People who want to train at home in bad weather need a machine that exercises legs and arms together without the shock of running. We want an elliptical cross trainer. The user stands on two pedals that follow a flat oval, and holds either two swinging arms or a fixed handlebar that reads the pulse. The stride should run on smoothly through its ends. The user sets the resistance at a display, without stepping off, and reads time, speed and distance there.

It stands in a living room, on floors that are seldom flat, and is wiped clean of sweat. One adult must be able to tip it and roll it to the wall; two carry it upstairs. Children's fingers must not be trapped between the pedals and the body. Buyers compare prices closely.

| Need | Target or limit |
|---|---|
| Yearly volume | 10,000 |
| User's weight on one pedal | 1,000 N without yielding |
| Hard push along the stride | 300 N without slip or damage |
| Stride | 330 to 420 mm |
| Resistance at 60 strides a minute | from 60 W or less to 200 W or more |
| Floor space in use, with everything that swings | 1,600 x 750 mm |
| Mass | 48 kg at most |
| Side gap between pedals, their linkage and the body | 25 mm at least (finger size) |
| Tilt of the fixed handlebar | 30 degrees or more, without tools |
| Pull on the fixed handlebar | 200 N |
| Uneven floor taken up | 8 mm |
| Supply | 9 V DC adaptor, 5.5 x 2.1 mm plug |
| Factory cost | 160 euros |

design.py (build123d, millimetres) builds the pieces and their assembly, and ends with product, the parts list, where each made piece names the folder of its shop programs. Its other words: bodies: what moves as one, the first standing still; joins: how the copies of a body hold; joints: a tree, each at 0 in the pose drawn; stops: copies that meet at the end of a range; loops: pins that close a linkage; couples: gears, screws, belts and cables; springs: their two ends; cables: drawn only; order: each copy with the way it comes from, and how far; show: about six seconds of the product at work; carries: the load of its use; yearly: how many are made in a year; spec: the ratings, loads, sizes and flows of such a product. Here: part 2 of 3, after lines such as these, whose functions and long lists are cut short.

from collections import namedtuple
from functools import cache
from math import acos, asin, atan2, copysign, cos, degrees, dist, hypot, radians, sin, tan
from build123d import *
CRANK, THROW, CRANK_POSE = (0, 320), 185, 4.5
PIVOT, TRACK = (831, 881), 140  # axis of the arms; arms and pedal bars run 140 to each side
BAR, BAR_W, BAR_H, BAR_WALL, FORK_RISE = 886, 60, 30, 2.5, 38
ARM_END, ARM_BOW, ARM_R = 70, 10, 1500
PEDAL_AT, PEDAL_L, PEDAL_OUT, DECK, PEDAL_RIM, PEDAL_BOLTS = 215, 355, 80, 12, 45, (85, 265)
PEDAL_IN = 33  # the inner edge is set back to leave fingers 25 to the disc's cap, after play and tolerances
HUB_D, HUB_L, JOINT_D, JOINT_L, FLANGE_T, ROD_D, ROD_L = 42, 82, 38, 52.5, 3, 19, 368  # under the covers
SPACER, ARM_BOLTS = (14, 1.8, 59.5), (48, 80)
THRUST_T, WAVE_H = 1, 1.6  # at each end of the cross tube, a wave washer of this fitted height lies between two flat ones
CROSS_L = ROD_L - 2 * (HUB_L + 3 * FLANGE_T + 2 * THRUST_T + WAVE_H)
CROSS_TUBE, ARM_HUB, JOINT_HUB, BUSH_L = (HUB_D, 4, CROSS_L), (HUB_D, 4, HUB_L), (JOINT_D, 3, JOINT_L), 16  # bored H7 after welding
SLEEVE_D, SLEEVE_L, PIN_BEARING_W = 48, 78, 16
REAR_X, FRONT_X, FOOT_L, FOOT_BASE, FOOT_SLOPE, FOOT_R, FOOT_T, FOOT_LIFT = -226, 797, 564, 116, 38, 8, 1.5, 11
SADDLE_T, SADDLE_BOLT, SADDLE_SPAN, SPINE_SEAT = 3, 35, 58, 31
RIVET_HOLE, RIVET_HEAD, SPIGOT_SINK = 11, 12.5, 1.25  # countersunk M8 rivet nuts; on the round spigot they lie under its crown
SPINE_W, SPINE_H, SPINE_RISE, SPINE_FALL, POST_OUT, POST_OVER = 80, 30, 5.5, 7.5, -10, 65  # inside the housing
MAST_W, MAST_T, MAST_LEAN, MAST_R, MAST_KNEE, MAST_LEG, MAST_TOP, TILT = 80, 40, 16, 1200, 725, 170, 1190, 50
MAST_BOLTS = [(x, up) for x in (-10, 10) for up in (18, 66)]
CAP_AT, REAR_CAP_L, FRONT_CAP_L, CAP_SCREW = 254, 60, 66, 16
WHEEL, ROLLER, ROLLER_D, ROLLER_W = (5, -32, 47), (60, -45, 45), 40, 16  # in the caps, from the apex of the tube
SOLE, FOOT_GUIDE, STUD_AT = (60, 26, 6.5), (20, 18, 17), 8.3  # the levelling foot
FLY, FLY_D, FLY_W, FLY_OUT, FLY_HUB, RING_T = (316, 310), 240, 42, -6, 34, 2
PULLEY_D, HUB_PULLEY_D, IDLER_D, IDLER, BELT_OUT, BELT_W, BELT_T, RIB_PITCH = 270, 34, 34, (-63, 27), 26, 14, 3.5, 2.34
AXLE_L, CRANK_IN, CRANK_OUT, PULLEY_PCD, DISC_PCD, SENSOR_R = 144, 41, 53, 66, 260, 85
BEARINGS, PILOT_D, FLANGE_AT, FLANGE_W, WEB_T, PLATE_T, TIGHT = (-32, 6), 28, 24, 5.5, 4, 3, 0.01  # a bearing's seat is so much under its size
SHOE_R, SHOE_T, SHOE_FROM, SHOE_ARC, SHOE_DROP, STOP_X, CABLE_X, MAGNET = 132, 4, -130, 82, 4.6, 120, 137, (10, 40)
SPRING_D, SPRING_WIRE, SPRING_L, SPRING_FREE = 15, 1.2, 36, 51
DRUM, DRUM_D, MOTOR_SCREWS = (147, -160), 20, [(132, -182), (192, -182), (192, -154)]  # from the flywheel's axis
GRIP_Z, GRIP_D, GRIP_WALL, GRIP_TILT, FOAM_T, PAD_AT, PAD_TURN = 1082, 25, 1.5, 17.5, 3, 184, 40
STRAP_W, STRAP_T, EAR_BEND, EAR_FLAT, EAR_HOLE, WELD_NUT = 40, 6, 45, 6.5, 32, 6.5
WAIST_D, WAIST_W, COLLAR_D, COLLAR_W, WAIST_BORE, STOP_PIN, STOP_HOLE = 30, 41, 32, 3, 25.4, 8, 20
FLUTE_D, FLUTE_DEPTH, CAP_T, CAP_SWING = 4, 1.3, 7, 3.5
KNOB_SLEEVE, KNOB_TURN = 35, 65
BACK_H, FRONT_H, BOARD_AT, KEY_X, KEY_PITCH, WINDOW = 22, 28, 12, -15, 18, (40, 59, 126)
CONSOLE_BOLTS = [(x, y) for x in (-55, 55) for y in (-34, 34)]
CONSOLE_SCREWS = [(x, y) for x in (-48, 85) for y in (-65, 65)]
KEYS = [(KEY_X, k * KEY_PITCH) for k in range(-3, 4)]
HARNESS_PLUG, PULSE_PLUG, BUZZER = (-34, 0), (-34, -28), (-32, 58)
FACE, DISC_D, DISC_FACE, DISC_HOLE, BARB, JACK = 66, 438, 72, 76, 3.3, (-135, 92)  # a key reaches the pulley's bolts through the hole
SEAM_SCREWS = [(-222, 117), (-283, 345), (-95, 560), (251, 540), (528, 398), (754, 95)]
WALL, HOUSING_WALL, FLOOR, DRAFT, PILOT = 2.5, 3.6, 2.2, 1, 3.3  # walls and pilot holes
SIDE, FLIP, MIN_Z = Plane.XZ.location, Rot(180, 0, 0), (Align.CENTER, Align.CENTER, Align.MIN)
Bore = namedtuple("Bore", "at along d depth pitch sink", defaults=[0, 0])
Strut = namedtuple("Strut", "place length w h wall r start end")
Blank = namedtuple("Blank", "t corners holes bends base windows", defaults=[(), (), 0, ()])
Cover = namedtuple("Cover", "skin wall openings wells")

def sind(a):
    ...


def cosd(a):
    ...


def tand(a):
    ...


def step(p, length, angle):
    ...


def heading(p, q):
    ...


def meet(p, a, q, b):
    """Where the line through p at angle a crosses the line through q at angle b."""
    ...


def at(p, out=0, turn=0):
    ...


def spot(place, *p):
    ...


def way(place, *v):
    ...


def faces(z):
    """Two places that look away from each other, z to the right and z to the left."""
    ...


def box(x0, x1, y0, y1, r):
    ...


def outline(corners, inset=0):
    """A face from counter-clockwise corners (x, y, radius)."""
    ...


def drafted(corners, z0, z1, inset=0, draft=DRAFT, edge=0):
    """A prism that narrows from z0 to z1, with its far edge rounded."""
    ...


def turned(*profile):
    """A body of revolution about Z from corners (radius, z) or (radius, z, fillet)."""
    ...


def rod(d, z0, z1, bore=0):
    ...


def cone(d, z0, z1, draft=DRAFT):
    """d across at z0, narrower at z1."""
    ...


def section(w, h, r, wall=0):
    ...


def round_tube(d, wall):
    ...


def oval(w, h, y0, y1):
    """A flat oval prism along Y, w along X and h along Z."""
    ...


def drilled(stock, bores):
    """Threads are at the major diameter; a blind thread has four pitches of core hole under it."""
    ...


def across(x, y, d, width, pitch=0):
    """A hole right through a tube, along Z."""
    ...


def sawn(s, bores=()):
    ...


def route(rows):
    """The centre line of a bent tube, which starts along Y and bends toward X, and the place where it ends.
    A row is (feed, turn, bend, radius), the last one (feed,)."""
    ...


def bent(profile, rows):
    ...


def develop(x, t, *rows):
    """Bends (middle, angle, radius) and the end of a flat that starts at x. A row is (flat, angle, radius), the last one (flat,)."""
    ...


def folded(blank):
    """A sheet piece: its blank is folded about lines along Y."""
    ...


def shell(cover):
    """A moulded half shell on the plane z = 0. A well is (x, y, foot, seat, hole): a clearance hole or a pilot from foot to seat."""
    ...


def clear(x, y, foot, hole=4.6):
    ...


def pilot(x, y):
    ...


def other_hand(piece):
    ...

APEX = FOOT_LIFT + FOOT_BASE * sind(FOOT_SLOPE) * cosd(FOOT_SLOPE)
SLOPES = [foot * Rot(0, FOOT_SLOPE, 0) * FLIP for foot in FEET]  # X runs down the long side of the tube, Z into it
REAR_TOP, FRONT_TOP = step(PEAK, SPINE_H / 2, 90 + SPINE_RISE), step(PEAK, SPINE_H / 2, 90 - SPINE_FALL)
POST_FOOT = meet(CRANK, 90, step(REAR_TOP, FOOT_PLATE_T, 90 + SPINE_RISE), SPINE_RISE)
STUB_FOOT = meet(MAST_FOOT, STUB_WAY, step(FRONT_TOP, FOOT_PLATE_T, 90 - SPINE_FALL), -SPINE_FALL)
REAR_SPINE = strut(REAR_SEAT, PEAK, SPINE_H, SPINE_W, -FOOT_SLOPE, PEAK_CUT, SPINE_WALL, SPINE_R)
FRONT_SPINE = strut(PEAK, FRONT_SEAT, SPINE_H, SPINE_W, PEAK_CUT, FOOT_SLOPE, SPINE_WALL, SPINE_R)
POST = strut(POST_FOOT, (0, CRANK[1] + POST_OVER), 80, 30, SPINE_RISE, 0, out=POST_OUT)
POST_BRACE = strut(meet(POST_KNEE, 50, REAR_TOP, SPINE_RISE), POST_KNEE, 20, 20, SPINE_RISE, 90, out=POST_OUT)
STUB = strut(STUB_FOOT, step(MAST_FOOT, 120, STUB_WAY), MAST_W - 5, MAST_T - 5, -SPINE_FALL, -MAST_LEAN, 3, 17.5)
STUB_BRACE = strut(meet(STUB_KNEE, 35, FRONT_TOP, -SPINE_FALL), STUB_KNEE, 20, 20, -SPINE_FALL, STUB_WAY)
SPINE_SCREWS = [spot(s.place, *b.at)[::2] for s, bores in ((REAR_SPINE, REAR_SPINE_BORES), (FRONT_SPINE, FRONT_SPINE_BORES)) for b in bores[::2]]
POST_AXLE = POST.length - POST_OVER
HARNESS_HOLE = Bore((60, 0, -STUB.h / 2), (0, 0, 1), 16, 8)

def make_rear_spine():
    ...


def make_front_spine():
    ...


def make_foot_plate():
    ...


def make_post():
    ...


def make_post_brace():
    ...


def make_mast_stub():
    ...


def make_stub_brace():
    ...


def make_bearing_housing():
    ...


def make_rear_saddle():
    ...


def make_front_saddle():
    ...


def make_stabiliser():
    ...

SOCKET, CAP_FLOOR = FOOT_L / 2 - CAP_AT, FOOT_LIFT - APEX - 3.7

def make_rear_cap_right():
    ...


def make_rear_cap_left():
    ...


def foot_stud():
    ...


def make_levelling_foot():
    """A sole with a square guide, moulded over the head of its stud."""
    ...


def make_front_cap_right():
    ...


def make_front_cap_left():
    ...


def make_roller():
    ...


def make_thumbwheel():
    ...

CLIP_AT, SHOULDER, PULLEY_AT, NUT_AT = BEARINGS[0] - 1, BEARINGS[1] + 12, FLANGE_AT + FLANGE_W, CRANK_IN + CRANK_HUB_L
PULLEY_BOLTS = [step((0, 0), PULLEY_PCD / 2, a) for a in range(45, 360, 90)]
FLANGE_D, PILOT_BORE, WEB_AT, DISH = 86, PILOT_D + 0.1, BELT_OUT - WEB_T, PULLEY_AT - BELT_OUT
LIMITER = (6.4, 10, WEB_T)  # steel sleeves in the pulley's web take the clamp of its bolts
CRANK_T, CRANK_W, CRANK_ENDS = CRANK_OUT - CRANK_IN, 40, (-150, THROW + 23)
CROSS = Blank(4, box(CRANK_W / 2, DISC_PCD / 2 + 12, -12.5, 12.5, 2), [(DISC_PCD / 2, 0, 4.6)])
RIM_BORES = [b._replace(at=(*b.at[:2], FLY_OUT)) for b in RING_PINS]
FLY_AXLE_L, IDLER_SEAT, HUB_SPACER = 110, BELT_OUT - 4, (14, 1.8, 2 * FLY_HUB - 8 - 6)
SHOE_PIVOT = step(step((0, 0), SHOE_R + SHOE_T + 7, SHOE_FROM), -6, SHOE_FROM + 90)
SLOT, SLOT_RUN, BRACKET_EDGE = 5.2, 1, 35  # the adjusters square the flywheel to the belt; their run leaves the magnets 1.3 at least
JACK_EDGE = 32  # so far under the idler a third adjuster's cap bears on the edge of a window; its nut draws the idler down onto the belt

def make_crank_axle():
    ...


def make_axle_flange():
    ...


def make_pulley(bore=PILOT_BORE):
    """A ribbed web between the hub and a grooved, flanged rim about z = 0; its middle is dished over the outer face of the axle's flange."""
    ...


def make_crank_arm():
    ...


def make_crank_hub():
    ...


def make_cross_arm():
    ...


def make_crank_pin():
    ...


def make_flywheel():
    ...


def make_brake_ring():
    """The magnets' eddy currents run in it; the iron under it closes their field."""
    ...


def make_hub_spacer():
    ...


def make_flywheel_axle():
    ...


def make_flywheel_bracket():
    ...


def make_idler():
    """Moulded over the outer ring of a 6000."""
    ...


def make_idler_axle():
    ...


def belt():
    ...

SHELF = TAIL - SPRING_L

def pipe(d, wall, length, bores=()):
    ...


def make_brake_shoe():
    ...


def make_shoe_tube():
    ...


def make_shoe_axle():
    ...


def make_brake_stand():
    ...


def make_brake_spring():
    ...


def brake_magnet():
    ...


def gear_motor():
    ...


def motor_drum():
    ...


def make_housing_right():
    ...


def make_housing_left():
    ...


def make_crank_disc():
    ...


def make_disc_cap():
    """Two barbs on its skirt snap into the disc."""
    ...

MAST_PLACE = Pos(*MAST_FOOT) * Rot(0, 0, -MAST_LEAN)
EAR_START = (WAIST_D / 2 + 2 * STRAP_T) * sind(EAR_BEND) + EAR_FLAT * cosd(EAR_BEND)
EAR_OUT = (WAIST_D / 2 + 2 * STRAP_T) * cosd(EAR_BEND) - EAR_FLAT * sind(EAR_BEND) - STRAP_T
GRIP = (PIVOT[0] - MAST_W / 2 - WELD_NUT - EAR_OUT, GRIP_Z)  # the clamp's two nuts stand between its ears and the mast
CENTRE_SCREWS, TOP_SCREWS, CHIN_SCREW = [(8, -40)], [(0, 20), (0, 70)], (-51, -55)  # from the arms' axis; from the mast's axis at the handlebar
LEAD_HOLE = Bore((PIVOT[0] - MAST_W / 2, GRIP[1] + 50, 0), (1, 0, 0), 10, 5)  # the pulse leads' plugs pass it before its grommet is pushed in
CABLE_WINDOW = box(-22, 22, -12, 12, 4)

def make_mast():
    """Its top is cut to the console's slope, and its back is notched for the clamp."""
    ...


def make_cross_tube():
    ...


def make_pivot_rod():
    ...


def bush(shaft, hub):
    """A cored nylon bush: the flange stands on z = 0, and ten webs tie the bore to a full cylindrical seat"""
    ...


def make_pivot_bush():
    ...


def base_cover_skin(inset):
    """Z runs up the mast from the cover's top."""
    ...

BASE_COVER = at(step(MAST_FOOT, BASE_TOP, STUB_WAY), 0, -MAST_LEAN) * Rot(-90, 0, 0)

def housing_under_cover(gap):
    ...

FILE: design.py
def make_base_cover():
    with BuildPart() as cover:
        add(base_cover_skin(0))
        add(base_cover_skin(WALL), mode=Mode.SUBTRACT)
        add(housing_under_cover(0.05), mode=Mode.SUBTRACT)
        with BuildSketch(), Locations((0.5, 0)):
            add(section(MAST_W + 3.6, MAST_T + 2, MAST_T / 2 + 1))
        extrude(amount=-WALL, mode=Mode.SUBTRACT)
    return cover.part

def wrap(corners, rear, collar_x, collar_d, collar_h, bead=0):
    """The skin of a cover that hugs the mast from rear to its front, with a collar round a tube that leaves it, and a bead along its edges."""
    @cache
    def skin(inset):
        front = MAST_W / 2 + 7
        with BuildPart() as body:
            if bead and not inset:
                add(Pos((rear + front) / 2, 0) * oval(front - rear + 2 * bead, MAST_T + 14 + 2 * bead, -200, 200))
                add(drafted(corners, 30, 0, 5), mode=Mode.SUBTRACT)
            add(Pos((rear + front) / 2, 0) * oval(front - rear - 2 * inset, MAST_T + 14 - 2 * inset, -200, 200))
            add(drafted(corners, 0, 30, inset), mode=Mode.INTERSECT)
            r, top = collar_d / 2 - inset, collar_h - inset
            add(Pos(collar_x, 0) * turned((0, 0), (r, 0), (r - top * tand(DRAFT), top, 4 - inset), (0, top)))
        return body.part
    return skin


def centre_cover():
    corners = [(-60, -46, 0), (-15, -46, 40), (60, -92, 0), (60, 108, 0), (-18, 47, 40), (-60, 47, 0)]
    return Cover(wrap(corners, -MAST_W / 2 - 7, 0, 60, 55, 1), WALL, [oval(MAST_W + 1, MAST_T + 1, -200, 200), rod(HUB_D + 1, 0, 60)],
                 [clear(*p, MAST_T / 2) for p in CENTRE_SCREWS])


def top_cover(seam_well=lambda x, y: clear(x, y, 0)):
    corners, grip = [(-90, -30, 0), (-48, -80, 14), (60, -2, 0), (60, 190, 0), (-90, 190, 0)], GRIP[0] - PIVOT[0]
    console = Pos(0, MAST_TOP - GRIP[1]) * Rot(0, 0, TILT) * drafted(box(-200, 200, -1.5, 200, 0), 0, 60)
    slot = Pos(grip, 0) * Rot(0, 0, TILT) * drafted(box(-14, 14, -14, 60, 13.5), 0, 50)
    knob = Pos(grip - 40, -EAR_HOLE) * Rot(0, 90, 0) * rod(16, 0, 30)
    return Cover(wrap(corners, -83, grip, 54, 46), WALL, [oval(MAST_W + 1, MAST_T + 1, -200, 200), console, slot, knob],
                 [*[clear(*p, MAST_T / 2) for p in TOP_SCREWS], seam_well(*CHIN_SCREW)])


@cache
def make_centre_cover_right():
    return shell(centre_cover())


def make_centre_cover_left():
    return other_hand(make_centre_cover_right())


@cache
def make_top_cover_right():
    return shell(top_cover())


def make_top_cover_left():
    return other_hand(shell(top_cover(pilot)))


# ---- Arms: the origin is the pivot, Y runs up the spigot
ARM = 2 * (ARM_END * cosd(ARM_BOW) + ARM_R * sind(ARM_BOW))
LOWER_START, SPIGOT_ENDS, UPPER_START = 15, (14, 110), 30
LOWER_ROWS = [(ARM_END - LOWER_START, 0, 2 * ARM_BOW, ARM_R), (ARM_END - 12,)]
LOWER_PLACE = Rot(0, 0, 180 + ARM_BOW) * Pos(0, LOWER_START)
UPPER_ROWS = [(90, -90, 68, 65), (94, 180, 68, 65), (73, -90, 17, 1000), (90,)]
ARM_D, UPPER_D, SPIGOT_D, SPIGOT_WALL, FOAM_GAP = 32, 38, 33, 3, 5
UPPER_BORES = [Bore((UPPER_D / 2, y, 0), (-1, 0, 0), 9, 6) for y in ARM_BOLTS]
SPIGOT_BORES = [Bore((SPIGOT_D / 2, y, 0), (-1, 0, 0), RIVET_HOLE, 8, sink=RIVET_HEAD + 2 * SPIGOT_SINK) for y in ARM_BOLTS]
HUB_BORES = [Bore((s * HUB_D / 2, 0, 0), (-s, 0, 0), 4, 6.5, 0.7) for s in (1, -1)]


@cache
def make_lower_arm():
    with BuildPart() as arm:
        add(LOWER_PLACE * bent(round_tube(ARM_D, 2), LOWER_ROWS))
        add([rod(HUB_D, -20, 20), Pos(0, -ARM) * rod(JOINT_D, -20, 20)], mode=Mode.SUBTRACT)
    return arm.part


@cache
def make_arm_hub():
    return pipe(*ARM_HUB, HUB_BORES)


@cache
def make_spigot():
    with BuildPart() as spigot:
        add(Rot(-90, 0, 0) * rod(SPIGOT_D, *SPIGOT_ENDS, SPIGOT_D - 2 * SPIGOT_WALL))
        add(rod(HUB_D, -20, 20), mode=Mode.SUBTRACT)
    return drilled(spigot.part, SPIGOT_BORES)


@cache
def make_joint_hub():
    return pipe(*JOINT_HUB)


@cache
def make_joint_bush():
    return bush(SPACER[0], JOINT_HUB)


def make_joint_spacer():
    return pipe(*SPACER)


def make_upper_arm_right():
    return drilled(Pos(0, UPPER_START) * bent(round_tube(UPPER_D, 2), UPPER_ROWS), UPPER_BORES)


def make_upper_arm_left():
    return other_hand(make_upper_arm_right())


def arm_foam():
    feed, _, angle, r = UPPER_ROWS[2]
    return bent(round_tube(UPPER_D + 2 * FOAM_T, FOAM_T), [(feed - FOAM_GAP, 0, angle, r), UPPER_ROWS[3]])


def barbed(r, length):
    """The outside of a soft plug, from its tip: a bore of radius r squeezes its two rings by 0.4"""
    return [(r + rise, -share * length) for rise, share in ((-0.3, 1), (0.4, 0.75), (0, 0.65), (0.4, 0.45), (0.04, 0.35), (0.04, 0))]


@cache
def make_arm_cap():
    """A dome with a plug for the tube and a skirt over the foam."""
    return turned((0, 19.5), (8, 19), (14.4, 15), (14.9, -14), *barbed(UPPER_D / 2 - 2, 14), (17.3, 11.5), (21.9, 3), (22.3, -16), (23.8, -16),
                  (25.6, 0), (24.9, 0.6), (23.5, 22.5, 22), (0, 22.5))


@cache
def pivot_cover_skin(inset):
    """X runs out along the hub."""
    r = 28 - inset
    with BuildPart() as skin:
        add(Rot(0, 90, 0) * turned((0, -90), (r, -90), (r, 38), (r - 1.2, 39), (r - 2.5, 58 - inset, 5 - inset), (r - 9, 59 - inset),
                                   (r - 9.5, 60.5 - inset), (0, 63 - inset)))
        add(Rot(-90, 0, 0) * rod(52 - 2 * inset, 0, 130))
        add(drafted(box(-82, 80, -40, 122, 0), 0, 30, inset), mode=Mode.INTERSECT)
    return skin.part


def pivot_cover():
    openings = [Rot(0, -90, 0) * rod(HUB_D + 2, 70, 90), Rot(-90, 0, 0) * rod(UPPER_D + 1, 110, 130), Rot(90, 0, 0) * rod(45, 0, 40),
                Rot(0, 90, 0) * rod(6, 55, 70)]
    return Cover(pivot_cover_skin, 2.2, openings, [clear(0, 0, HUB_D / 2)])


@cache
def make_pivot_cover_a():
    return shell(pivot_cover())


@cache
def make_pivot_cover_b():
    return other_hand(make_pivot_cover_a())


# ---- Pedal bars: the origin is the crank pin, X runs along the bar
BAR_ENDS, TAB_AT, JOINT_SCREWS, BAR_SCREW = (19, BAR + 22), 360, [(39, -10), (40, 62)], -30
BAR_TUBE = Strut(None, BAR_ENDS[1] - BAR_ENDS[0], BAR_H, BAR_W, BAR_WALL, BAR_H / 2, 0, 0)
CRUSH_TUBE = (12, 1.5, BAR_H - BAR_TUBE.wall)  # stands on the bar's lower wall and takes the pedal bolt's pull
BAR_BORES = [*[Bore((PEDAL_AT + x, s * BAR_H / 2, 0), (0, -s, 0), d, 4) for x in PEDAL_BOLTS for s, d in ((1, 12.5), (-1, 8.5))],
             *[Bore((BAR + BAR_SCREW, 0, s * BAR_W / 2), (0, 0, -s), 4, 5, 0.7) for s in (1, -1)]]
SEAT_END = PIN_BEARING_W / 2
SLEEVE = [(17, -SLEEVE_L / 2), (SLEEVE_D / 2, -SLEEVE_L / 2), (SLEEVE_D / 2, SLEEVE_L / 2), (20.25, SLEEVE_L / 2), (20.25, SEAT_END + 1.85), (21.25, SEAT_END + 1.85),
          (21.25, SEAT_END), (20 - TIGHT / 2, SEAT_END), (20 - TIGHT / 2, -SEAT_END), (17, -SEAT_END)]  # a 2203 and its DIN 472 circlip
TAB = Blank(4, [(-35, 0, 2), (35, 0, 2), (35, 50, 6), (-35, 50, 6)])
TAB_OUT = (BAR_W - BAR_H) / 2 + BAR_H / 2 * sin(acos(1 - 2 * TAB.t / BAR_H))  # where it meets the bar's round side
FORK_W, FORK_LEG, FORK_R = 36, 13 + FORK_RISE + BAR_H / 2, 1.5 * PLATE_T
FORK_ROWS = [(FORK_LEG, 0, 90, FORK_R), (BAR_W - 2 * PLATE_T, 0, 90, FORK_R), (FORK_LEG,)]
FORK_PLACE = Location(Plane((0, 16, -(BAR_W + PLATE_T) / 2), x_dir=(0, 0, 1), z_dir=(1, 0, 0)))
FORK_BORES = [across(0, 0, 10.2, BAR_W + 2 * PLATE_T)]


@cache
def make_pedal_bar():
    return drilled(Pos(BAR_ENDS[0], 0) * sawn(BAR_TUBE) - rod(SLEEVE_D, -BAR_W, BAR_W), BAR_BORES)


@cache
def make_bar_sleeve():
    return turned(*SLEEVE)


@cache
def make_fork():
    return drilled(FORK_PLACE * bent(outline(box(-PLATE_T / 2, PLATE_T / 2, -FORK_W / 2, FORK_W / 2, 0)), FORK_ROWS), FORK_BORES)


@cache
def make_pedal_tab():
    return folded(TAB)


@cache
def make_crush_tube():
    return pipe(*CRUSH_TUBE)


@cache
def make_bar_plug():
    w, h = BAR_W - 2 * BAR_WALL, BAR_H - 2 * BAR_WALL
    with BuildPart() as plug:
        for r, z in barbed(h / 2, 12):
            with BuildSketch(Plane.XY.offset(z)):
                SlotOverall(w - h + 2 * r, 2 * r)
        loft(ruled=True)
        with BuildSketch():
            SlotOverall(BAR_W, BAR_H)
        extrude(amount=WALL)
        add(drafted(box(-w / 2, w / 2, -h / 2, h / 2, h / 2 - 0.1), -12, 0, 2.2), mode=Mode.SUBTRACT)
    return plug.part


@cache
def make_sleeve_cap():
    r = SLEEVE_D / 2
    return turned((0, 2), (18, 2), (18.2, -10), *barbed(SLEEVE[3][0], 10), (r, 0), (r - 0.05, 1.5), (r - 3.5, 4.5), (16, 4.5), (15, 3.7), (0, 4.2))


@cache
def joint_cover_skin(inset):
    """Three stepped quadrants that spread from the lower front corner."""
    corners = [(56, -26, 16), (60, 74, 16), (30, 98, 16), (-62, 74, 70), (-76, -26, 14)]
    with BuildPart() as skin:
        for k, (size, depth) in enumerate([(1, 42), (0.86, 46), (0.64, 49)]):
            x0, y0 = 44 - 8 * k, -14 + 8 * k
            add(drafted([(x0 + (x - x0) * size, y0 + (y - y0) * size, max(r * size, 14)) for x, y, r in corners], 0, depth - inset, inset, 4, 4 - inset))
    return skin.part


def joint_cover(seam_well):
    swing = [(-20, 30, 0), (20, 30, 0), (42, 110, 0), (-50, 110, 0)]
    openings = [Pos(-50, 0) * Rot(0, 0, 90) * oval(BAR_H + 2, BAR_W + 2, 0, 40),
                drafted(swing, 0, ARM_D / 2 + 2)]
    return Cover(joint_cover_skin, WALL, openings, [*[seam_well(*p) for p in JOINT_SCREWS], clear(BAR_SCREW, 0, BAR_W / 2)])


def right_joint_cover():
    return joint_cover(lambda x, y: clear(x, y, 0))


@cache
def make_joint_cover_right():
    return shell(right_joint_cover())


@cache
def make_joint_cover_left():
    return other_hand(shell(joint_cover(pilot)))


PEDAL_PLAN = [(0, -PEDAL_OUT, 6), (PEDAL_L, -PEDAL_OUT, 54), (PEDAL_L, PEDAL_IN, 54), (0, PEDAL_IN, 6)]

@cache
def make_pedal_right():
    """Z is up from the bar, Y to the left. The toe wall runs far back on the outer side."""
    middle, under = (PEDAL_IN - PEDAL_OUT) / 2, DECK - 3.5
    with BuildPart() as pedal:
        add(drafted(PEDAL_PLAN, 0, PEDAL_RIM))
        add([drafted(PEDAL_PLAN, PEDAL_RIM, DECK, 3.6), drafted(PEDAL_PLAN, 0, under, 3.2)], mode=Mode.SUBTRACT)
        for rise, y in ((75, -100), (250, 100)):
            with BuildSketch(Plane.XZ.offset(-middle)):
                add(outline([(-5, DECK, 0), (rise, DECK, 25), (rise + 45, PEDAL_RIM, 25), (rise + 70, PEDAL_RIM, 0), (rise + 70, 50, 0), (-5, 50, 0)]))
            extrude(amount=-y, mode=Mode.SUBTRACT)
        ribs = [box(x - 1.5, x + 1.5, 2 - PEDAL_OUT, PEDAL_IN - 2, 0) for x in range(25, PEDAL_L - 45, 20)]
        ribs += [box(2, PEDAL_L - 20, y - 1.2, y + 1.2, 0) for y in (-48, -12, 12)]
        ribs += [box(x - 7.5, x + 7.5, -7.5, 7.5, 3) for x in PEDAL_BOLTS]
        add([drafted(rib, under, 0) for rib in ribs])
        with BuildSketch(Plane.XY.offset(DECK)):
            with Locations((175, middle)), GridLocations(10, 0, 8, 1):
                Rectangle(3, 98)
            for x, count in ((68, 10), (272, 9)):
                for k in range(4):
                    with Locations((x, middle + (k - 1.5) * 24.5)), GridLocations(11, 0, count, 1):
                        Rectangle(3, 24.5, rotation=30 * (-1) ** k)
            with Locations(*[(x, 0) for x in PEDAL_BOLTS]):
                Circle(12, mode=Mode.SUBTRACT)
        extrude(amount=2)
        with Locations(*[(x, 0) for x in PEDAL_BOLTS]):
            Box(8.4, 8.4, DECK, align=MIN_Z, mode=Mode.SUBTRACT)
    return pedal.part


def make_pedal_left():
    return Part([make_pedal_right().mirror(Plane.XZ)])


# ---- Handlebar: X runs up its plane, Y to the right
GRIP_ROWS = [(75, 0, 90, 75), (160, 0, 32, 130), (80,)]
GRIP_SPAN = GRIP_ROWS[0][0] + GRIP_ROWS[0][3]
PADS = [Pos(PAD_AT, s * GRIP_SPAN) * Rot(-s * (90 + PAD_TURN), 0, 0) for s in (1, -1)]
GRIP_HOLES = [Bore((GRIP_D / 2, y, 0), (-1, 0, 0), 8, 4) for y in (32, -32)]  # for the pulse leads
PAD_HOLES = [Bore(spot(pad, x, 0, 16 * s), way(pad, 0, 0, -s), d, 8) for pad in PADS for x, s, d in ((0, 1, 8.5), (0, -1, 4), (-20, 1, 6))]
GRIP_BORES = [*PAD_HOLES, *GRIP_HOLES]
STOP_WAY = Vector(sind(GRIP_TILT), 0, cosd(GRIP_TILT))  # the stop pin points at the mast, and runs in a hole of the clamp's seat

STOP_BORE = Bore(STOP_WAY * COLLAR_D / 2, -STOP_WAY, STOP_PIN, COLLAR_D)
TILT_RANGE = round(degrees(asin(STOP_HOLE / (WAIST_D + 2 * STRAP_T)) - asin(STOP_PIN / (WAIST_D + 2 * STRAP_T))), 1)
WAIST_HOLE = Bore((COLLAR_D / 2, 0, 0), (-1, 0, 0), STOP_PIN, COLLAR_D)
PAD_R, PAD_FOOT, PAD_TOP = GRIP_D / 2 + FOAM_T, 9.5, 22
PAD_PLAN = [(-46, -7.5, 8), (-18, -16.5, 100), (18, -16.5, 100), (46, -7.5, 8), (46, 7.5, 8), (18, 16.5, 100), (-18, 16.5, 100), (-46, 7.5, 8)]
PLATE_PLAN = [(4, -13.5, 1), (18, -13.5, 70), (43, -5.5, 6), (43, 5.5, 6), (18, 13.5, 70), (4, 13.5, 1)]
LUG = (8, 10.8)  # a 2.8 x 0.5 tab reaches through the pad, for the lead's crimped flag terminal
PULSE_PLATE = Blank(0.5, [*PLATE_PLAN, (4, LUG[1], 0), (-4.5, LUG[1], 0.8), (-4.5, LUG[0], 0.8), (4, LUG[0], 0)], bends=[(3, -90, 0.5)], base=1)


def strap_blank():
    """The seat of the handlebar clamp."""
    t, end = STRAP_T, EAR_HOLE + 12
    bends, ear = develop(-EAR_START, t, (0, -EAR_BEND, t), (EAR_FLAT, 2 * EAR_BEND, WAIST_D / 2), (EAR_FLAT, -EAR_BEND, t), (0,))
    return Blank(t, box(-end, ear - EAR_START + end, -STRAP_W / 2, STRAP_W / 2, 8), bends=bends)


KNOB_TUBE, KNOB_PLAN = (12, 1.8, KNOB_SLEEVE), [(-38, -7, 6), (0, -16, 60), (38, -7, 6), (38, 7, 6), (0, 16, 60), (-38, 7, 6)]
STRAP = strap_blank()
SEAT_BORES = [*[across(s * EAR_HOLE, 0, 9, 2 * STRAP_T) for s in (1, -1)], across(0, 0, STOP_HOLE, WAIST_D)]
CAP_IN, CAP_END, FLUTE_R = EAR_OUT - STRAP_T, EAR_HOLE + 8, (WAIST_D + FLUTE_D) / 2 - FLUTE_DEPTH
CAP_OUT, FULCRUM = CAP_IN + CAP_T, EAR_HOLE - 7  # the cap rocks on the rim of the upper screw's head
CAP_BORES = [Bore((s * EAR_HOLE, CAP_OUT, 0), (0, -1, 0), 9, CAP_T) for s in (1, -1)]
FLUTES = [step((0, 0), FLUTE_R, 180 + k * TILT_RANGE) for k in (-1, 0, 1)]
KNOB_OPEN = round((FULCRUM + EAR_HOLE + KNOB_TUBE[0] / 2) * tand(CAP_SWING) / 1.25 * 360)


def make_handlebar():
    with BuildPart() as bar:
        add(bent(round_tube(GRIP_D, GRIP_WALL), GRIP_ROWS))
        mirror(about=Plane.XZ)
    return drilled(bar.part, [*GRIP_BORES, STOP_BORE])


def make_clamp_sleeve():
    """The cap's tooth sits in one of its three flutes, and its collars keep it in the clamp"""
    end = [(WAIST_D / 2, WAIST_W / 2), (COLLAR_D / 2, WAIST_W / 2), (COLLAR_D / 2, WAIST_W / 2 + COLLAR_W), (WAIST_BORE / 2, WAIST_W / 2 + COLLAR_W)]
    with BuildPart() as sleeve:
        add(turned(*end, *[(r, -z) for r, z in end[::-1]]))
        with BuildSketch(), Locations(*[(x - 3, y) for x, y in FLUTES]):
            SlotCenterToCenter(6, FLUTE_D)
        extrude(amount=WAIST_W, both=True, mode=Mode.SUBTRACT)
    return drilled(sleeve.part, [WAIST_HOLE])


def grip_foam(s):
    feed, *bend = GRIP_ROWS[0]
    tube = Pos(0, feed - 1) * bent(round_tube(2 * PAD_R, FOAM_T), [(1, *bend), *GRIP_ROWS[1:]])
    return drilled(tube if s > 0 else tube.mirror(Plane.XZ), [b._replace(d=8.5) for b in PAD_HOLES])


@cache
def make_grip_cap():
    return turned((0, 8.5), (5, 8), (8.8, 4.5), (9.1, -10), *barbed(GRIP_D / 2 - GRIP_WALL, 10), (16, 0), (16, 1.5), (11, 11, 15), (0, 11))


def make_clamp_seat():
    return drilled(folded(STRAP), SEAT_BORES)


def cap_section():
    """It wraps the sleeve over 120 degrees, and has one tooth; Y runs to the rear."""
    r = WAIST_D / 2
    x, y = step((0, 0), r, 30)
    with BuildSketch() as cap:
        Circle(r + CAP_T)
        add(outline(box(-CAP_END, CAP_END, -r - CAP_T, CAP_IN, 0)), mode=Mode.SUBTRACT)
        add(outline(box(-CAP_END, CAP_END, CAP_IN, CAP_OUT, 1.5)))
        fillet([v for v in cap.vertices() if abs(v.Y - CAP_OUT) < 0.01 and abs(v.X) < FULCRUM], 5)
        Circle(r - 0.04, mode=Mode.SUBTRACT)  # as drawn tight
        Polygon((-x - 6, 0), (x + 6, 0), (x, y), (-x, y), align=None, mode=Mode.SUBTRACT)
        with Locations((0, FLUTE_R)):
            Circle(FLUTE_D / 2 - 0.05)
    return cap.face()


def make_clamp_cap():
    """A screw holds its upper ear, and the knob draws the lower one shut"""
    with BuildPart() as cap:
        extrude(cap_section(), amount=STRAP_W / 2, both=True)
    return drilled(cap.part, CAP_BORES)


def make_knob_sleeve():
    return pipe(*KNOB_TUBE)


def knob_screw():
    return hex_bolt(8, 65, 13, 5.3)


def make_knob():
    """A T-handle moulded over its screw and sleeve. The head bears on the sleeve at z = 0, so no plastic carries the clamp's force."""
    with BuildPart() as knob:
        add(drafted(KNOB_PLAN, -5, 8.5, edge=3))
        add(drafted(KNOB_PLAN, -5, 5.5, 2.6), mode=Mode.SUBTRACT)
        add([cone(19, 6, -5), drafted(box(-36, 36, -1, 1, 0), 6, -4)])
        with GridLocations(5, 0, 13, 1):
            add(drafted(box(-1, 1, -4, 4, 0.8), 8, 9.5))
        add([knob_screw(), rod(KNOB_TUBE[0], -KNOB_SLEEVE, 0)], mode=Mode.SUBTRACT)
    return knob.part


@cache
def make_pulse_pad():
    """Its boss reaches through the grip, and is screwed to the tube's far wall"""
    foot = -(GRIP_D / 2 - GRIP_WALL) * cosd(20)
    with BuildPart() as pad:
        add(drafted(PAD_PLAN, PAD_FOOT, PAD_TOP, edge=1.5))
        add(drafted(PAD_PLAN, PAD_FOOT, PAD_TOP - 2.5, 2), mode=Mode.SUBTRACT)
        add(Rot(0, 90, 0) * rod(2 * PAD_R, -60, 60), mode=Mode.SUBTRACT)
        add(cone(8.15, PAD_TOP - 2.5, foot, 0.6))
        add(cone(2.8, foot, PAD_TOP - 2.5, 0.6), mode=Mode.SUBTRACT)
        with PolarLocations(0, 2):
            add(Solid.extrude(Pos(0, 0, PAD_TOP) * outline(PLATE_PLAN, -0.15), (0, 0, -PULSE_PLATE.t)), mode=Mode.SUBTRACT)
            add(Solid.extrude(Pos(0, 0, PAD_TOP) * outline(box(2.5, 4, *LUG, 0), -0.3), (0, 0, -2.5)), mode=Mode.SUBTRACT)
    return pad.part


@cache
def make_pulse_plate():
    return folded(PULSE_PLATE)


# ---- Console: X runs up its slope, Z toward the user, from the seam of its shells
BOARD_PLAN, BOARD_T = box(-62, 92, -72, 72, 3), 1.6


def console_plan(low, high, low_half, high_half, r):
    middle = (low_half + high_half) / 2 + 3
    return [(low, -low_half, r), ((low + high) / 2, -middle, 900), (high, -high_half, r), (high, high_half, r), ((low + high) / 2, middle, 900), (low, low_half, r)]


def console_skin(depth, low, high, low_half, high_half):
    """From the seam to a flat face of those sizes."""
    @cache
    def skin(inset):
        seam, slope = console_plan(-118 + inset * 0.8, 108, 97, 88, 16), (low + 118) / depth
        face = console_plan(low + inset * (0.8 - slope), high, low_half, high_half, 12)
        with BuildPart() as body:
            loft([outline(seam, inset), Pos(0, 0, depth - inset) * outline(face, inset * 0.7)], ruled=True)
            chamfer(body.edges().group_by(Axis.Z)[-1], 2)
        return body.part
    return skin


front_skin = console_skin(FRONT_H, -76, 102, 87, 82)


def key_plan(grow=0):
    return box(-8 - grow, 8 + grow, -6 - grow, 6 + grow, 5.5 + grow)


def console_front():
    x, length, width = WINDOW
    holes = [Pos(*p) * outline(key_plan(0.3)) for p in KEYS] + [outline(box(x - length / 2, x + length / 2, -width / 2, width / 2, 2))]
    return Cover(front_skin, WALL, [Solid.extrude(Pos(0, 0, FRONT_H - WALL) * hole, (0, 0, WALL)) for hole in holes], [])


def make_console_front():
    with BuildPart() as front:
        add(shell(console_front()))
        with Locations(*CONSOLE_SCREWS):
            add(cone(8.6, FRONT_H - WALL, BOARD_AT + BOARD_T))
            add(rod(PILOT, BOARD_AT, FRONT_H - WALL), mode=Mode.SUBTRACT)
    return front.part


def console_back():
    window = Solid.extrude(Pos(0, 0, BACK_H - WALL) * outline(CABLE_WINDOW), (0, 0, WALL))
    grille = [Pos(BUZZER[0] + x, -BUZZER[1] + y) * rod(3, BACK_H - WALL, BACK_H) for x in (-10, -5, 0, 5, 10) for y in (-5, 0, 5)]
    return Cover(console_skin(BACK_H, -80, 98, 84, 78), WALL, [window, *grille], [clear(*p, -BOARD_AT) for p in CONSOLE_SCREWS])


def make_console_back():
    with BuildPart() as back:
        add(shell(console_back()))
        with Locations(*CONSOLE_BOLTS):
            add(cone(12, BACK_H - WALL, BACK_H - 13))
            add(rod(6, BACK_H - 11, BACK_H), mode=Mode.SUBTRACT)  # M5 inserts
    return back.part


def make_keypad():
    """A silicone mat on two rails; under each key a plunger reaches its switch"""
    top, board = FRONT_H - WALL, BOARD_AT + BOARD_T
    with BuildPart() as pad:
        add(drafted(box(KEY_X - 14, KEY_X + 14, -66, 66, 2), top - 1.2, top, draft=0))
        for x in (KEY_X - 12, KEY_X + 12):
            add(drafted(box(x - 1.2, x + 1.2, -63, 63, 0), top - 1.2, board))
        with Locations(*KEYS):
            add([drafted(key_plan(), top, FRONT_H + 1.5, edge=1), cone(6, top - 1.2, board + 5.5)])
    return pad.part


def make_board():
    with BuildPart() as board:
        with BuildSketch():
            add(outline(BOARD_PLAN))
            with Locations(*CONSOLE_SCREWS):
                Circle(2.25, mode=Mode.SUBTRACT)
        extrude(amount=BOARD_T)
    return board.part


def display():
    x, length, width = WINDOW
    with BuildPart() as lcd, Locations((x, 0, BOARD_AT + BOARD_T)):
        Box(length + 8, width + 8, FRONT_H - WALL - BOARD_AT - BOARD_T, align=MIN_Z)
        Box(length - 1, width - 2, FRONT_H - 0.5 - BOARD_AT - BOARD_T, align=MIN_Z)
    return lcd.part


# ---- Standard parts
def hexagon(flats, z0, z1):
    with BuildPart() as prism:
        with BuildSketch(Plane.XY.offset(z0)):
            RegularPolygon(flats / 2, 6, major_radius=False)
        extrude(amount=z1 - z0)
    return prism.part


@cache
def button_screw(d, length):
    r, h = 0.875 * d, 0.55 * d
    head = turned((0, -length), (d / 2, -length), (d / 2, 0), (r, 0), (r, 0.15 * h), (0.9 * r, 0.4 * h), (0.4 * r, h), (0, h))
    return head - hexagon(0.6 * d, 0.4 * h, h)


@cache
def pan_screw(d, length, point=0.8):
    r, h = 0.95 * d, (0.83 if point else 0.74) * d
    with BuildPart() as screw:
        add(turned((0, -length), (0.1 * d if point else 0.4 * d, -length), (d / 2, max(point * d, 0.6) - length), (d / 2, 0), (r, 0), (r, 0.5 * h), (0.62 * r, h), (0, h)))
        with Locations((0, 0, h / 2)), PolarLocations(0, 2, 0, 180):
            Box(d, d / 5, h, align=MIN_Z, mode=Mode.SUBTRACT)
    return screw.part


def hex_bolt(d, length, flats, height):
    return hexagon(flats, 0, height) + rod(d, -length, 0)


@cache
def nut(d, flats, height, collar=0):
    body = hexagon(flats, 0, height) - rod(d, 0, height)
    return body + rod(flats - 1, height, height + collar, d) if collar else body


@cache
def washer(bore, d, t):
    return rod(d, 0, t, bore)


@cache
def rivet_nut():
    return turned((4, -14), (RIVET_HOLE / 2, -14), (RIVET_HOLE / 2, (RIVET_HOLE - RIVET_HEAD) / 2), (RIVET_HEAD / 2, 0), (4, 0))


def inner_ring(bore, d, width):
    return washer(bore, bore + 0.32 * (d - bore), width)


def outer_ring(bore, d, width):
    return washer(bore + 0.32 * (d - bore) + 0.6, d, width)


def circlip(bore, d, t):
    return washer(bore, d, t) - Solid.make_box(d, 4, t, Plane((0, -2, 0)))


def grommet(hole, gap):
    r = hole.d / 2
    ring = turned((r - 1.5, -1.5), (r + 1.5, -1.5), (r + 1.5, 0), (r, 0), (r, gap), (r + 0.8, gap), (r, gap + 1.2), (r - 1.5, gap + 1.2))
    return Location(Plane(hole.at, z_dir=hole.along)) * ring


@cache
def cable_clip():
    return Solid.make_box(10, 18, 11, Plane((-5, -9, 0))) - Solid.make_box(10, 14, 8, Plane((-5, -7, 1.5)))


def inline_plug(w, h, length):
    """Both halves, mated."""
    return Solid.make_box(w, h, length, Plane((-w / 2, -h / 2, -length / 2)))


def carriage_bolt():
    return turned((0, -55), (4, -55), (4, 0), (10, 0), (10, 0.8), (5, 4.4, 8), (0, 4.4)) + Solid.make_box(8, 8, 4, Plane((-4, -4, -4)))


def eye_bolt():
    return washer(10.2, 20, 2) + Solid.make_box(8, 4, 2, Plane((7, -2, 0))) + Pos(0, 0, 3) * Rot(0, 90, 0) * rod(6, 12, 55)


def adjuster_cap():
    channel = Solid.make_box(10, 20, 20, Plane((-8, -10, -9))) - Solid.make_box(8, 20, 16, Plane((-8, -10, -7)))
    return channel - Rot(0, 90, 0) * rod(6.4, 0, 2)


def reed_switch():
    return Solid.make_box(14, 12, 10, Plane((-7, -6, 0))) + Solid.make_box(34, 12, 2, Plane((-27, -6, 0))) - Pos(-20, 0) * rod(4.6, 0, 2)


# ---- Where everything stands
def joint_of(pin):
    """Where the pedal bar from this crank pin meets its arm."""
    reach, link = dist(pin, PIVOT), hypot(BAR, FORK_RISE)
    return step(pin, link, heading(pin, PIVOT) - degrees(acos((link ** 2 + reach ** 2 - ARM ** 2) / (2 * link * reach))))


HANDS = (1, -1)
PINS = [step(CRANK, s * THROW, 90 - CRANK_POSE) for s in HANDS]
JOINTS = [joint_of(pin) for pin in PINS]
AXLE, FLYWHEEL, IDLER_AT = at(CRANK, 0, 90 - CRANK_POSE), at(FLY), at(FLY) * Pos(*IDLER)
CRANKS = [AXLE, AXLE * Rot(0, 180, 0)]
ADJUSTERS = [*[(FLYWHEEL * face, BRACKET_EDGE) for face in faces(SPINE_W / 2 + PLATE_T)], (IDLER_AT * Pos(0, 0, SPINE_W / 2 + PLATE_T) * Rot(0, 0, -90), JACK_EDGE)]
BARS = [at(pin, s * TRACK, heading(pin, joint) - degrees(atan2(FORK_RISE, BAR))) for s, pin, joint in zip(HANDS, PINS, JOINTS)]
SLEEVES = [BARS[0], BARS[1] * FLIP]
FORKS = [bar * Pos(BAR, FORK_RISE) for bar in BARS]
PEDALS = [bar * Pos(PEDAL_AT, BAR_H / 2) * Rot(-90, 0, 0) for bar in BARS]
ARMS = [at(PIVOT, s * TRACK, heading(joint, PIVOT) - 90) for s, joint in zip(HANDS, JOINTS)]
ARM_FRONTS = [arm * Rot(0, 90, 0) for arm in ARMS]
PIVOT_COVERS = [ARMS[0] * Rot(0, -90, 0), ARM_FRONTS[1]]
UPPER_REACH = route([*UPPER_ROWS[:2], (FOAM_GAP,)])[1].position
FOAMS = [arm * Pos(0, UPPER_START + UPPER_REACH.Y, s * UPPER_REACH.Z) for s, arm in zip(HANDS, ARMS)]
ARM_TIPS = [foam * route([(UPPER_ROWS[2][0] - FOAM_GAP, 0, *UPPER_ROWS[2][2:]), UPPER_ROWS[3]])[1] * Rot(-90, 0, 0) for foam in FOAMS]
REAR_CAPS, FRONT_CAPS = ([at((x, APEX), s * CAP_AT) for s in HANDS] for x in (REAR_X, FRONT_X))
WHEELS = [cap * Pos(*WHEEL[:2], s * WHEEL[2]) * Rot(-90, 0, 0) for s, cap in zip(HANDS, REAR_CAPS)]
ROLLERS = [at((FRONT_X + ROLLER[0], APEX + ROLLER[1])) * face for face in faces(CAP_AT + ROLLER[2] + ROLLER_W / 2)]
UNDER_CAPS = [Pos(x, -s * (CAP_AT + CAP_SCREW), APEX + CAP_FLOOR) * FLIP for x in (REAR_X, FRONT_X) for s in HANDS]
SADDLE_BOLTS = [slope * Pos(SADDLE_BOLT, s * SADDLE_SPAN) * FLIP for slope in SLOPES for s in HANDS]
MAST_SEATS = [SIDE * MAST_PLACE * Pos(*p) * face for face in faces(MAST_T / 2) for p in MAST_BOLTS]
SHOE_AT, STOP = FLYWHEEL * Pos(*SHOE_PIVOT), FLYWHEEL * Pos(STOP_X, SHELF, FLY_OUT) * Rot(-90, 0, 0)
SENSOR = POST.place * Pos(POST_AXLE - SENSOR_R, 0, POST.h / 2) * Rot(0, 0, 90)
MOTOR = FLYWHEEL * Pos(0, 0, -SPINE_W / 2)

SPINE_CLIPS = [(570, FRONT_TOP, -SPINE_FALL), (400, FRONT_TOP, -SPINE_FALL), (60, REAR_TOP, SPINE_RISE)]  # they keep the leads off the wheels
CLIPS = [*[at(meet((x, 0), 90, top, a), -28, a) * Rot(-90, 0, 0) for x, top, a in SPINE_CLIPS], SENSOR * Pos(0, 75) * Rot(0, 0, 90)]
HANDLEBAR = at(GRIP, 0, 90 - GRIP_TILT) * Rot(90, 0, 0)
GRIP_TIPS = [HANDLEBAR * turn * route(GRIP_ROWS)[1] * Rot(-90, 0, 0) for turn in (Location(), FLIP)]
CLAMP = Pos(GRIP[0], 0, GRIP[1]) * Rot(0, -90, 0)  # X up, Z to the rear
KNOB = CLAMP * Pos(-EAR_HOLE, 0, CAP_OUT + KNOB_SLEEVE) * Rot(0, 0, KNOB_TURN)
PLATE = Pos(PIVOT[0], 0, MAST_TOP) * Rot(0, -TILT, 0)
CONSOLE = PLATE * Pos(0, 0, PLATE_T + BACK_H)
PLUGS = [PLATE * Pos(0, y, -16) for y in (0, -8, 8)]  # the console's three pigtails end in plugs, in the top of the mast
TOP = at((PIVOT[0], GRIP[1]))

if __name__ == "__main__":
    assembly = Compound(children=[
        REAR_SPINE.place * make_rear_spine(),  # Rear spine-1
        FRONT_SPINE.place * make_front_spine(),  # Front spine-1
        *[at(p, 0, a) * Rot(90, 0, 0) * make_foot_plate() for p, a in ((POST_FOOT, SPINE_RISE), (STUB_FOOT, -SPINE_FALL))],  # Foot plate
        POST.place * make_post(),  # Post-1

        POST_BRACE.place * make_post_brace(),  # Post brace-1
        STUB.place * make_mast_stub(),  # Mast stub-1
        STUB_BRACE.place * make_stub_brace(),  # Stub brace-1
        at(CRANK, BEARINGS[0]) * make_bearing_housing(),  # Bearing housing-1
        SLOPES[0] * Pos(0, 0, -SADDLE_T) * make_rear_saddle(),  # Rear saddle-1
        SLOPES[1] * Pos(0, 0, -SADDLE_T) * make_front_saddle(),  # Front saddle-1
        *[at(FLY, z) * make_flywheel_bracket() for z in (SPINE_W / 2, -SPINE_W / 2 - PLATE_T)],  # Flywheel bracket
        at(FLY, -SPINE_W / 2 - PLATE_T, 90) * make_brake_stand(),  # Brake stand-1
        *[slope * make_stabiliser() for slope in SLOPES],  # Stabiliser
        *[place * rivet_nut() for place in SADDLE_BOLTS],  # Rivet nut
        *[place * Pos(0, 0, SADDLE_T) * button_screw(8, 20) for place in SADDLE_BOLTS],  # Saddle bolt
        REAR_CAPS[0] * make_rear_cap_right(),  # Rear cap right-1
        REAR_CAPS[1] * make_rear_cap_left(),  # Rear cap left-1
        FRONT_CAPS[0] * make_front_cap_right(),  # Front cap right-1
        FRONT_CAPS[1] * make_front_cap_left(),  # Front cap left-1
        *[place * make_thumbwheel() for place in WHEELS],  # Thumbwheel
        *[place * Pos(0, 0, 5) * rod(9, -10, 0, 8) for place in WHEELS],  # Wheel insert
        *[Pos(*spot(place)[:2]) * make_levelling_foot() for place in WHEELS],  # Levelling foot
        *[Pos(*spot(place)[:2], STUD_AT) * FLIP * foot_stud() for place in WHEELS],  # Foot stud
        *[place * make_roller() for place in ROLLERS],  # Roller
        *[place * FLIP * Pos(0, 0, ROLLER_W / 2 + 0.5) * washer(4.3, 16, 1) for place in ROLLERS],  # Roller washer
        *[place * FLIP * Pos(0, 0, ROLLER_W / 2 + 1.5) * pan_screw(4.2, 16) for place in ROLLERS],  # Roller screw
        *[place * turned((2.3, 0), (15, 0), (14, APEX + CAP_FLOOR), (5, APEX + CAP_FLOOR), (5, 3), (2.3, 3)) for place in UNDER_CAPS[2:]],  # Rubber foot
        *[place * Pos(0, 0, 3 * (k > 1)) * pan_screw(4.2, 16) for k, place in enumerate(UNDER_CAPS)],  # Cap screw
        *[at(CRANK, z) * outer_ring(20, 42, 12) for z in BEARINGS],  # Crank bearing
        *[at(CRANK, z) * inner_ring(20, 42, 12) for z in BEARINGS],  # Crank bearing ring
        AXLE * make_crank_axle(),  # Crank axle-1
        AXLE * Pos(0, 0, FLANGE_AT) * make_axle_flange(),  # Axle flange-1
        AXLE * Pos(0, 0, BELT_OUT) * make_pulley(),  # Pulley-1
        AXLE * Pos(-SENSOR_R, 0, WEB_AT - 5) * washer(0, 15, 5),  # Speed magnet-1
        *[AXLE * Pos(*p, PULLEY_AT) * washer(*LIMITER) for p in PULLEY_BOLTS],  # Pulley sleeve
        *[AXLE * Pos(*p, PULLEY_AT + WEB_T) * washer(6.4, 18, 1.6) for p in PULLEY_BOLTS],  # Pulley washer
        *[AXLE * Pos(*p, PULLEY_AT + WEB_T + 1.6) * button_screw(6, 12) for p in PULLEY_BOLTS],  # Pulley bolt
        AXLE * Pos(0, 0, CLIP_AT - 0.1) * washer(20.1, 26, 1.1),  # Axle wave washer-1
        AXLE * Pos(0, 0, CLIP_AT - 1.3) * circlip(19, 23.2, 1.2),  # Axle circlip-1
        *[crank * Pos(0, 0, CRANK_IN + CRANK_T / 2) * make_crank_arm() for crank in CRANKS],  # Crank arm
        *[crank * Rot(0, 0, a) * Pos(0, 0, CRANK_OUT - CROSS.t) * make_cross_arm() for crank in CRANKS for a in (90, -90)],  # Cross arm
        *[crank * Pos(THROW, 0) * make_crank_pin() for crank in CRANKS],  # Crank pin
        *[crank * Pos(0, 0, CRANK_IN) * make_crank_hub() for crank in CRANKS],  # Crank hub
        *[crank * Pos(0, 0, NUT_AT) * (nut(10, 14, 10) + washer(10, 20, 1.5)) for crank in CRANKS],  # Crank nut
        *[crank * make_crank_disc() for crank in CRANKS],  # Crank disc
        *[crank * Rot(0, 0, a) * Pos(DISC_PCD / 2, 0, CRANK_IN) * FLIP * pan_screw(4.2, 25) for crank in CRANKS for a in (0, 180)],  # Disc screw
        *[crank * Pos(0, s * DISC_PCD / 2, CRANK_OUT - CROSS.t) * FLIP * pan_screw(4.2, 16) for crank in CRANKS for s in HANDS],  # Cross arm screw
        *[crank * Pos(0, 0, DISC_FACE) * make_disc_cap() for crank in CRANKS],  # Disc cap
        FLYWHEEL * make_flywheel(),  # Flywheel-1
        at(FLY, FLY_OUT) * make_brake_ring(),  # Brake ring-1
        *[FLYWHEEL * Location(Plane(b.at, z_dir=b.along)) * Pos(0, 0, 0.2) * washer(2.4, b.d, 12) for b in RIM_BORES],  # Ring pin
        FLYWHEEL * make_flywheel_axle(),  # Flywheel axle-1
        at(FLY, 1) * make_hub_spacer(),  # Hub spacer-1
        at(FLY, -FLY_HUB) * outer_ring(10, 26, 8),  # Hub bearing-1
        at(FLY, -FLY_HUB) * inner_ring(10, 26, 8),  # Hub bearing ring-1
        at(FLY, FLY_HUB - 6) * outer_ring(10, 22, 6),  # Pulley-end bearing-1
        at(FLY, FLY_HUB - 6) * inner_ring(10, 22, 6),  # Pulley-end bearing ring-1
        *[FLYWHEEL * face * washer(10.1, 13.5, 1) for face in faces(FLY_HUB)],  # Hub shim
        *[FLYWHEEL * face * nut(10, 16, 5) for face in faces(FLY_HUB + 1)],  # Hub nut
        *[eye * eye_bolt() for eye, _ in ADJUSTERS],  # Adjuster bolt
        *[eye * Pos(edge, 0, 3) * adjuster_cap() for eye, edge in ADJUSTERS],  # Adjuster cap
        *[eye * Pos(edge + 2, 0, 3) * Rot(0, 90, 0) * nut(6, 10, 5.2, 1.8) for eye, edge in ADJUSTERS],  # Adjuster nut
        *[FLYWHEEL * face * nut(10, 16, 8.4) for face in faces(SPINE_W / 2 + PLATE_T + 2)],  # Flywheel nut
        at((0, 0), BELT_OUT) * belt(),  # Belt-1
        IDLER_AT * Pos(0, 0, BELT_OUT) * make_idler(),  # Idler-1
        IDLER_AT * make_idler_axle(),  # Idler axle-1
        IDLER_AT * Pos(0, 0, IDLER_SEAT) * outer_ring(10, 26, 8),  # Idler bearing-1
        IDLER_AT * Pos(0, 0, IDLER_SEAT) * inner_ring(10, 26, 8),  # Idler bearing ring-1
        IDLER_AT * Pos(0, 0, IDLER_SEAT) * FLIP * washer(6.4, 12, 1.6),  # Idler washer-1
        IDLER_AT * Pos(0, 0, IDLER_SEAT - 1.6) * FLIP * button_screw(6, 12),  # Idler screw-1
        IDLER_AT * Pos(0, 0, SPINE_W / 2 + PLATE_T + 2) * washer(10.5, 20, 2),  # Slot washer-1
        IDLER_AT * Pos(0, 0, SPINE_W / 2 + PLATE_T + 4) * nut(10, 16, 8.4),  # Idler nut-1
        at(FLY, FLY_OUT, SHOE_FROM + 90) * Pos(0, -SHOE_R - SHOE_T) * Rot(-90, 0, 0) * make_brake_shoe(),  # Brake shoe-1
        *[at(FLY, FLY_OUT, SHOE_FROM + 5 + 12.5 * k) * brake_magnet() for k in range(6)],  # Brake magnet
        SHOE_AT * make_shoe_tube(),  # Shoe tube-1
        SHOE_AT * make_shoe_axle(),  # Shoe axle-1
        *[SHOE_AT * face * button_screw(6, 16) for face in faces(SPINE_W / 2 + PLATE_T)],  # Shoe bolt
        STOP * make_brake_spring(),  # Brake spring-1
        STOP * Pos(0, 0, -PLATE_T) * FLIP * hex_bolt(6, 55, 10, 4),  # Stop bolt-1
        STOP * nut(6, 10, 18),  # Stop sleeve nut-1
        STOP * Pos(0, 0, SPRING_L + SHOE_T) * nut(6, 10, 5.2, 1.8),  # Stop nut-1
        MOTOR * gear_motor(),  # Gear motor-1
        MOTOR * Pos(*DRUM) * motor_drum(),  # Motor drum-1
        *[MOTOR * Pos(*p, -PLATE_T) * FLIP * pan_screw(5, 12, 0) for p in MOTOR_SCREWS],  # Motor screw
        SENSOR * reed_switch(),  # Reed switch-1
        SENSOR * Pos(-20, 0, 2) * pan_screw(4.2, 13),  # Sensor screw-1
        *[place * cable_clip() for place in CLIPS],  # Cable clip
        STUB.place * grommet(HARNESS_HOLE, STUB.wall),  # Stub grommet-1
        SIDE * grommet(LEAD_HOLE, 3),  # Mast grommet-1
        *[HANDLEBAR * grommet(hole, 2.7) for hole in GRIP_HOLES],  # Handlebar grommet
        SIDE * make_housing_right(),  # Housing right-1
        SIDE * make_housing_left(),  # Housing left-1
        *[at(p, FLOOR) * pan_screw(4.2, 16) for p in SEAM_SCREWS],  # Seam screw
        *[at(p) * face * pan_screw(4, 8, 0) for face in faces(SPINE_W / 2 + FLOOR) for p in SPINE_SCREWS],  # Housing screw
        at(JACK, -FACE) * FLIP * turned((0, -13), (3.25, -13), (3.25, -8), (4, -8), (4, 0), (5, 0), (5, 2), (2.8, 2), (2.8, -7), (0, -7)),  # Power socket-1
        at(JACK, HOUSING_WALL - FACE) * nut(8, 13, 4),  # Socket nut-1
        SIDE * make_mast(),  # Mast-1
        *[seat * Pos(0, 0, (STUB.h - MAST_T) / 2) * rivet_nut() for seat in MAST_SEATS],  # Stub rivet nut
        *[seat * washer(8.4, 16, 1.6) for seat in MAST_SEATS],  # Mast washer
        *[seat * Pos(0, 0, 1.6) * button_screw(8, 16) for seat in MAST_SEATS],  # Mast bolt
        BASE_COVER * make_base_cover(),  # Base cover-1
        at(PIVOT) * make_cross_tube(),  # Cross tube-1
        at(PIVOT) * make_pivot_rod(),  # Pivot rod-1
        *[hub * face * make_pivot_bush() for hub, length in ((at(PIVOT), CROSS_L), *[(arm, HUB_L) for arm in ARMS]) for face in faces(length / 2)],  # Pivot bush
        *[at(PIVOT) * face * washer(19.5, 38, WAVE_H) for face in faces(CROSS_L / 2 + FLANGE_T + THRUST_T)],  # Thrust washer
        *[at(PIVOT) * face * Pos(0, 0, z) * washer(19.5, 38, THRUST_T) for face in faces(CROSS_L / 2 + FLANGE_T) for z in (0, THRUST_T + WAVE_H)],  # Pivot washer
        *[at(PIVOT) * face * washer(8.5, 36, 3) for face in faces(ROD_L / 2)],  # Rod washer
        *[at(PIVOT) * face * button_screw(8, 20) for face in faces(ROD_L / 2 + 3)],  # Rod bolt
        at(PIVOT) * make_centre_cover_right(),  # Centre cover right-1
        at(PIVOT) * make_centre_cover_left(),  # Centre cover left-1
        TOP * make_top_cover_right(),  # Top cover right-1
        TOP * make_top_cover_left(),  # Top cover left-1
        *[at(PIVOT) * Pos(*p) * face * pan_screw(4.2, 9.5) for face in faces(MAST_T / 2 + FLOOR) for p in CENTRE_SCREWS],  # Centre cover screw
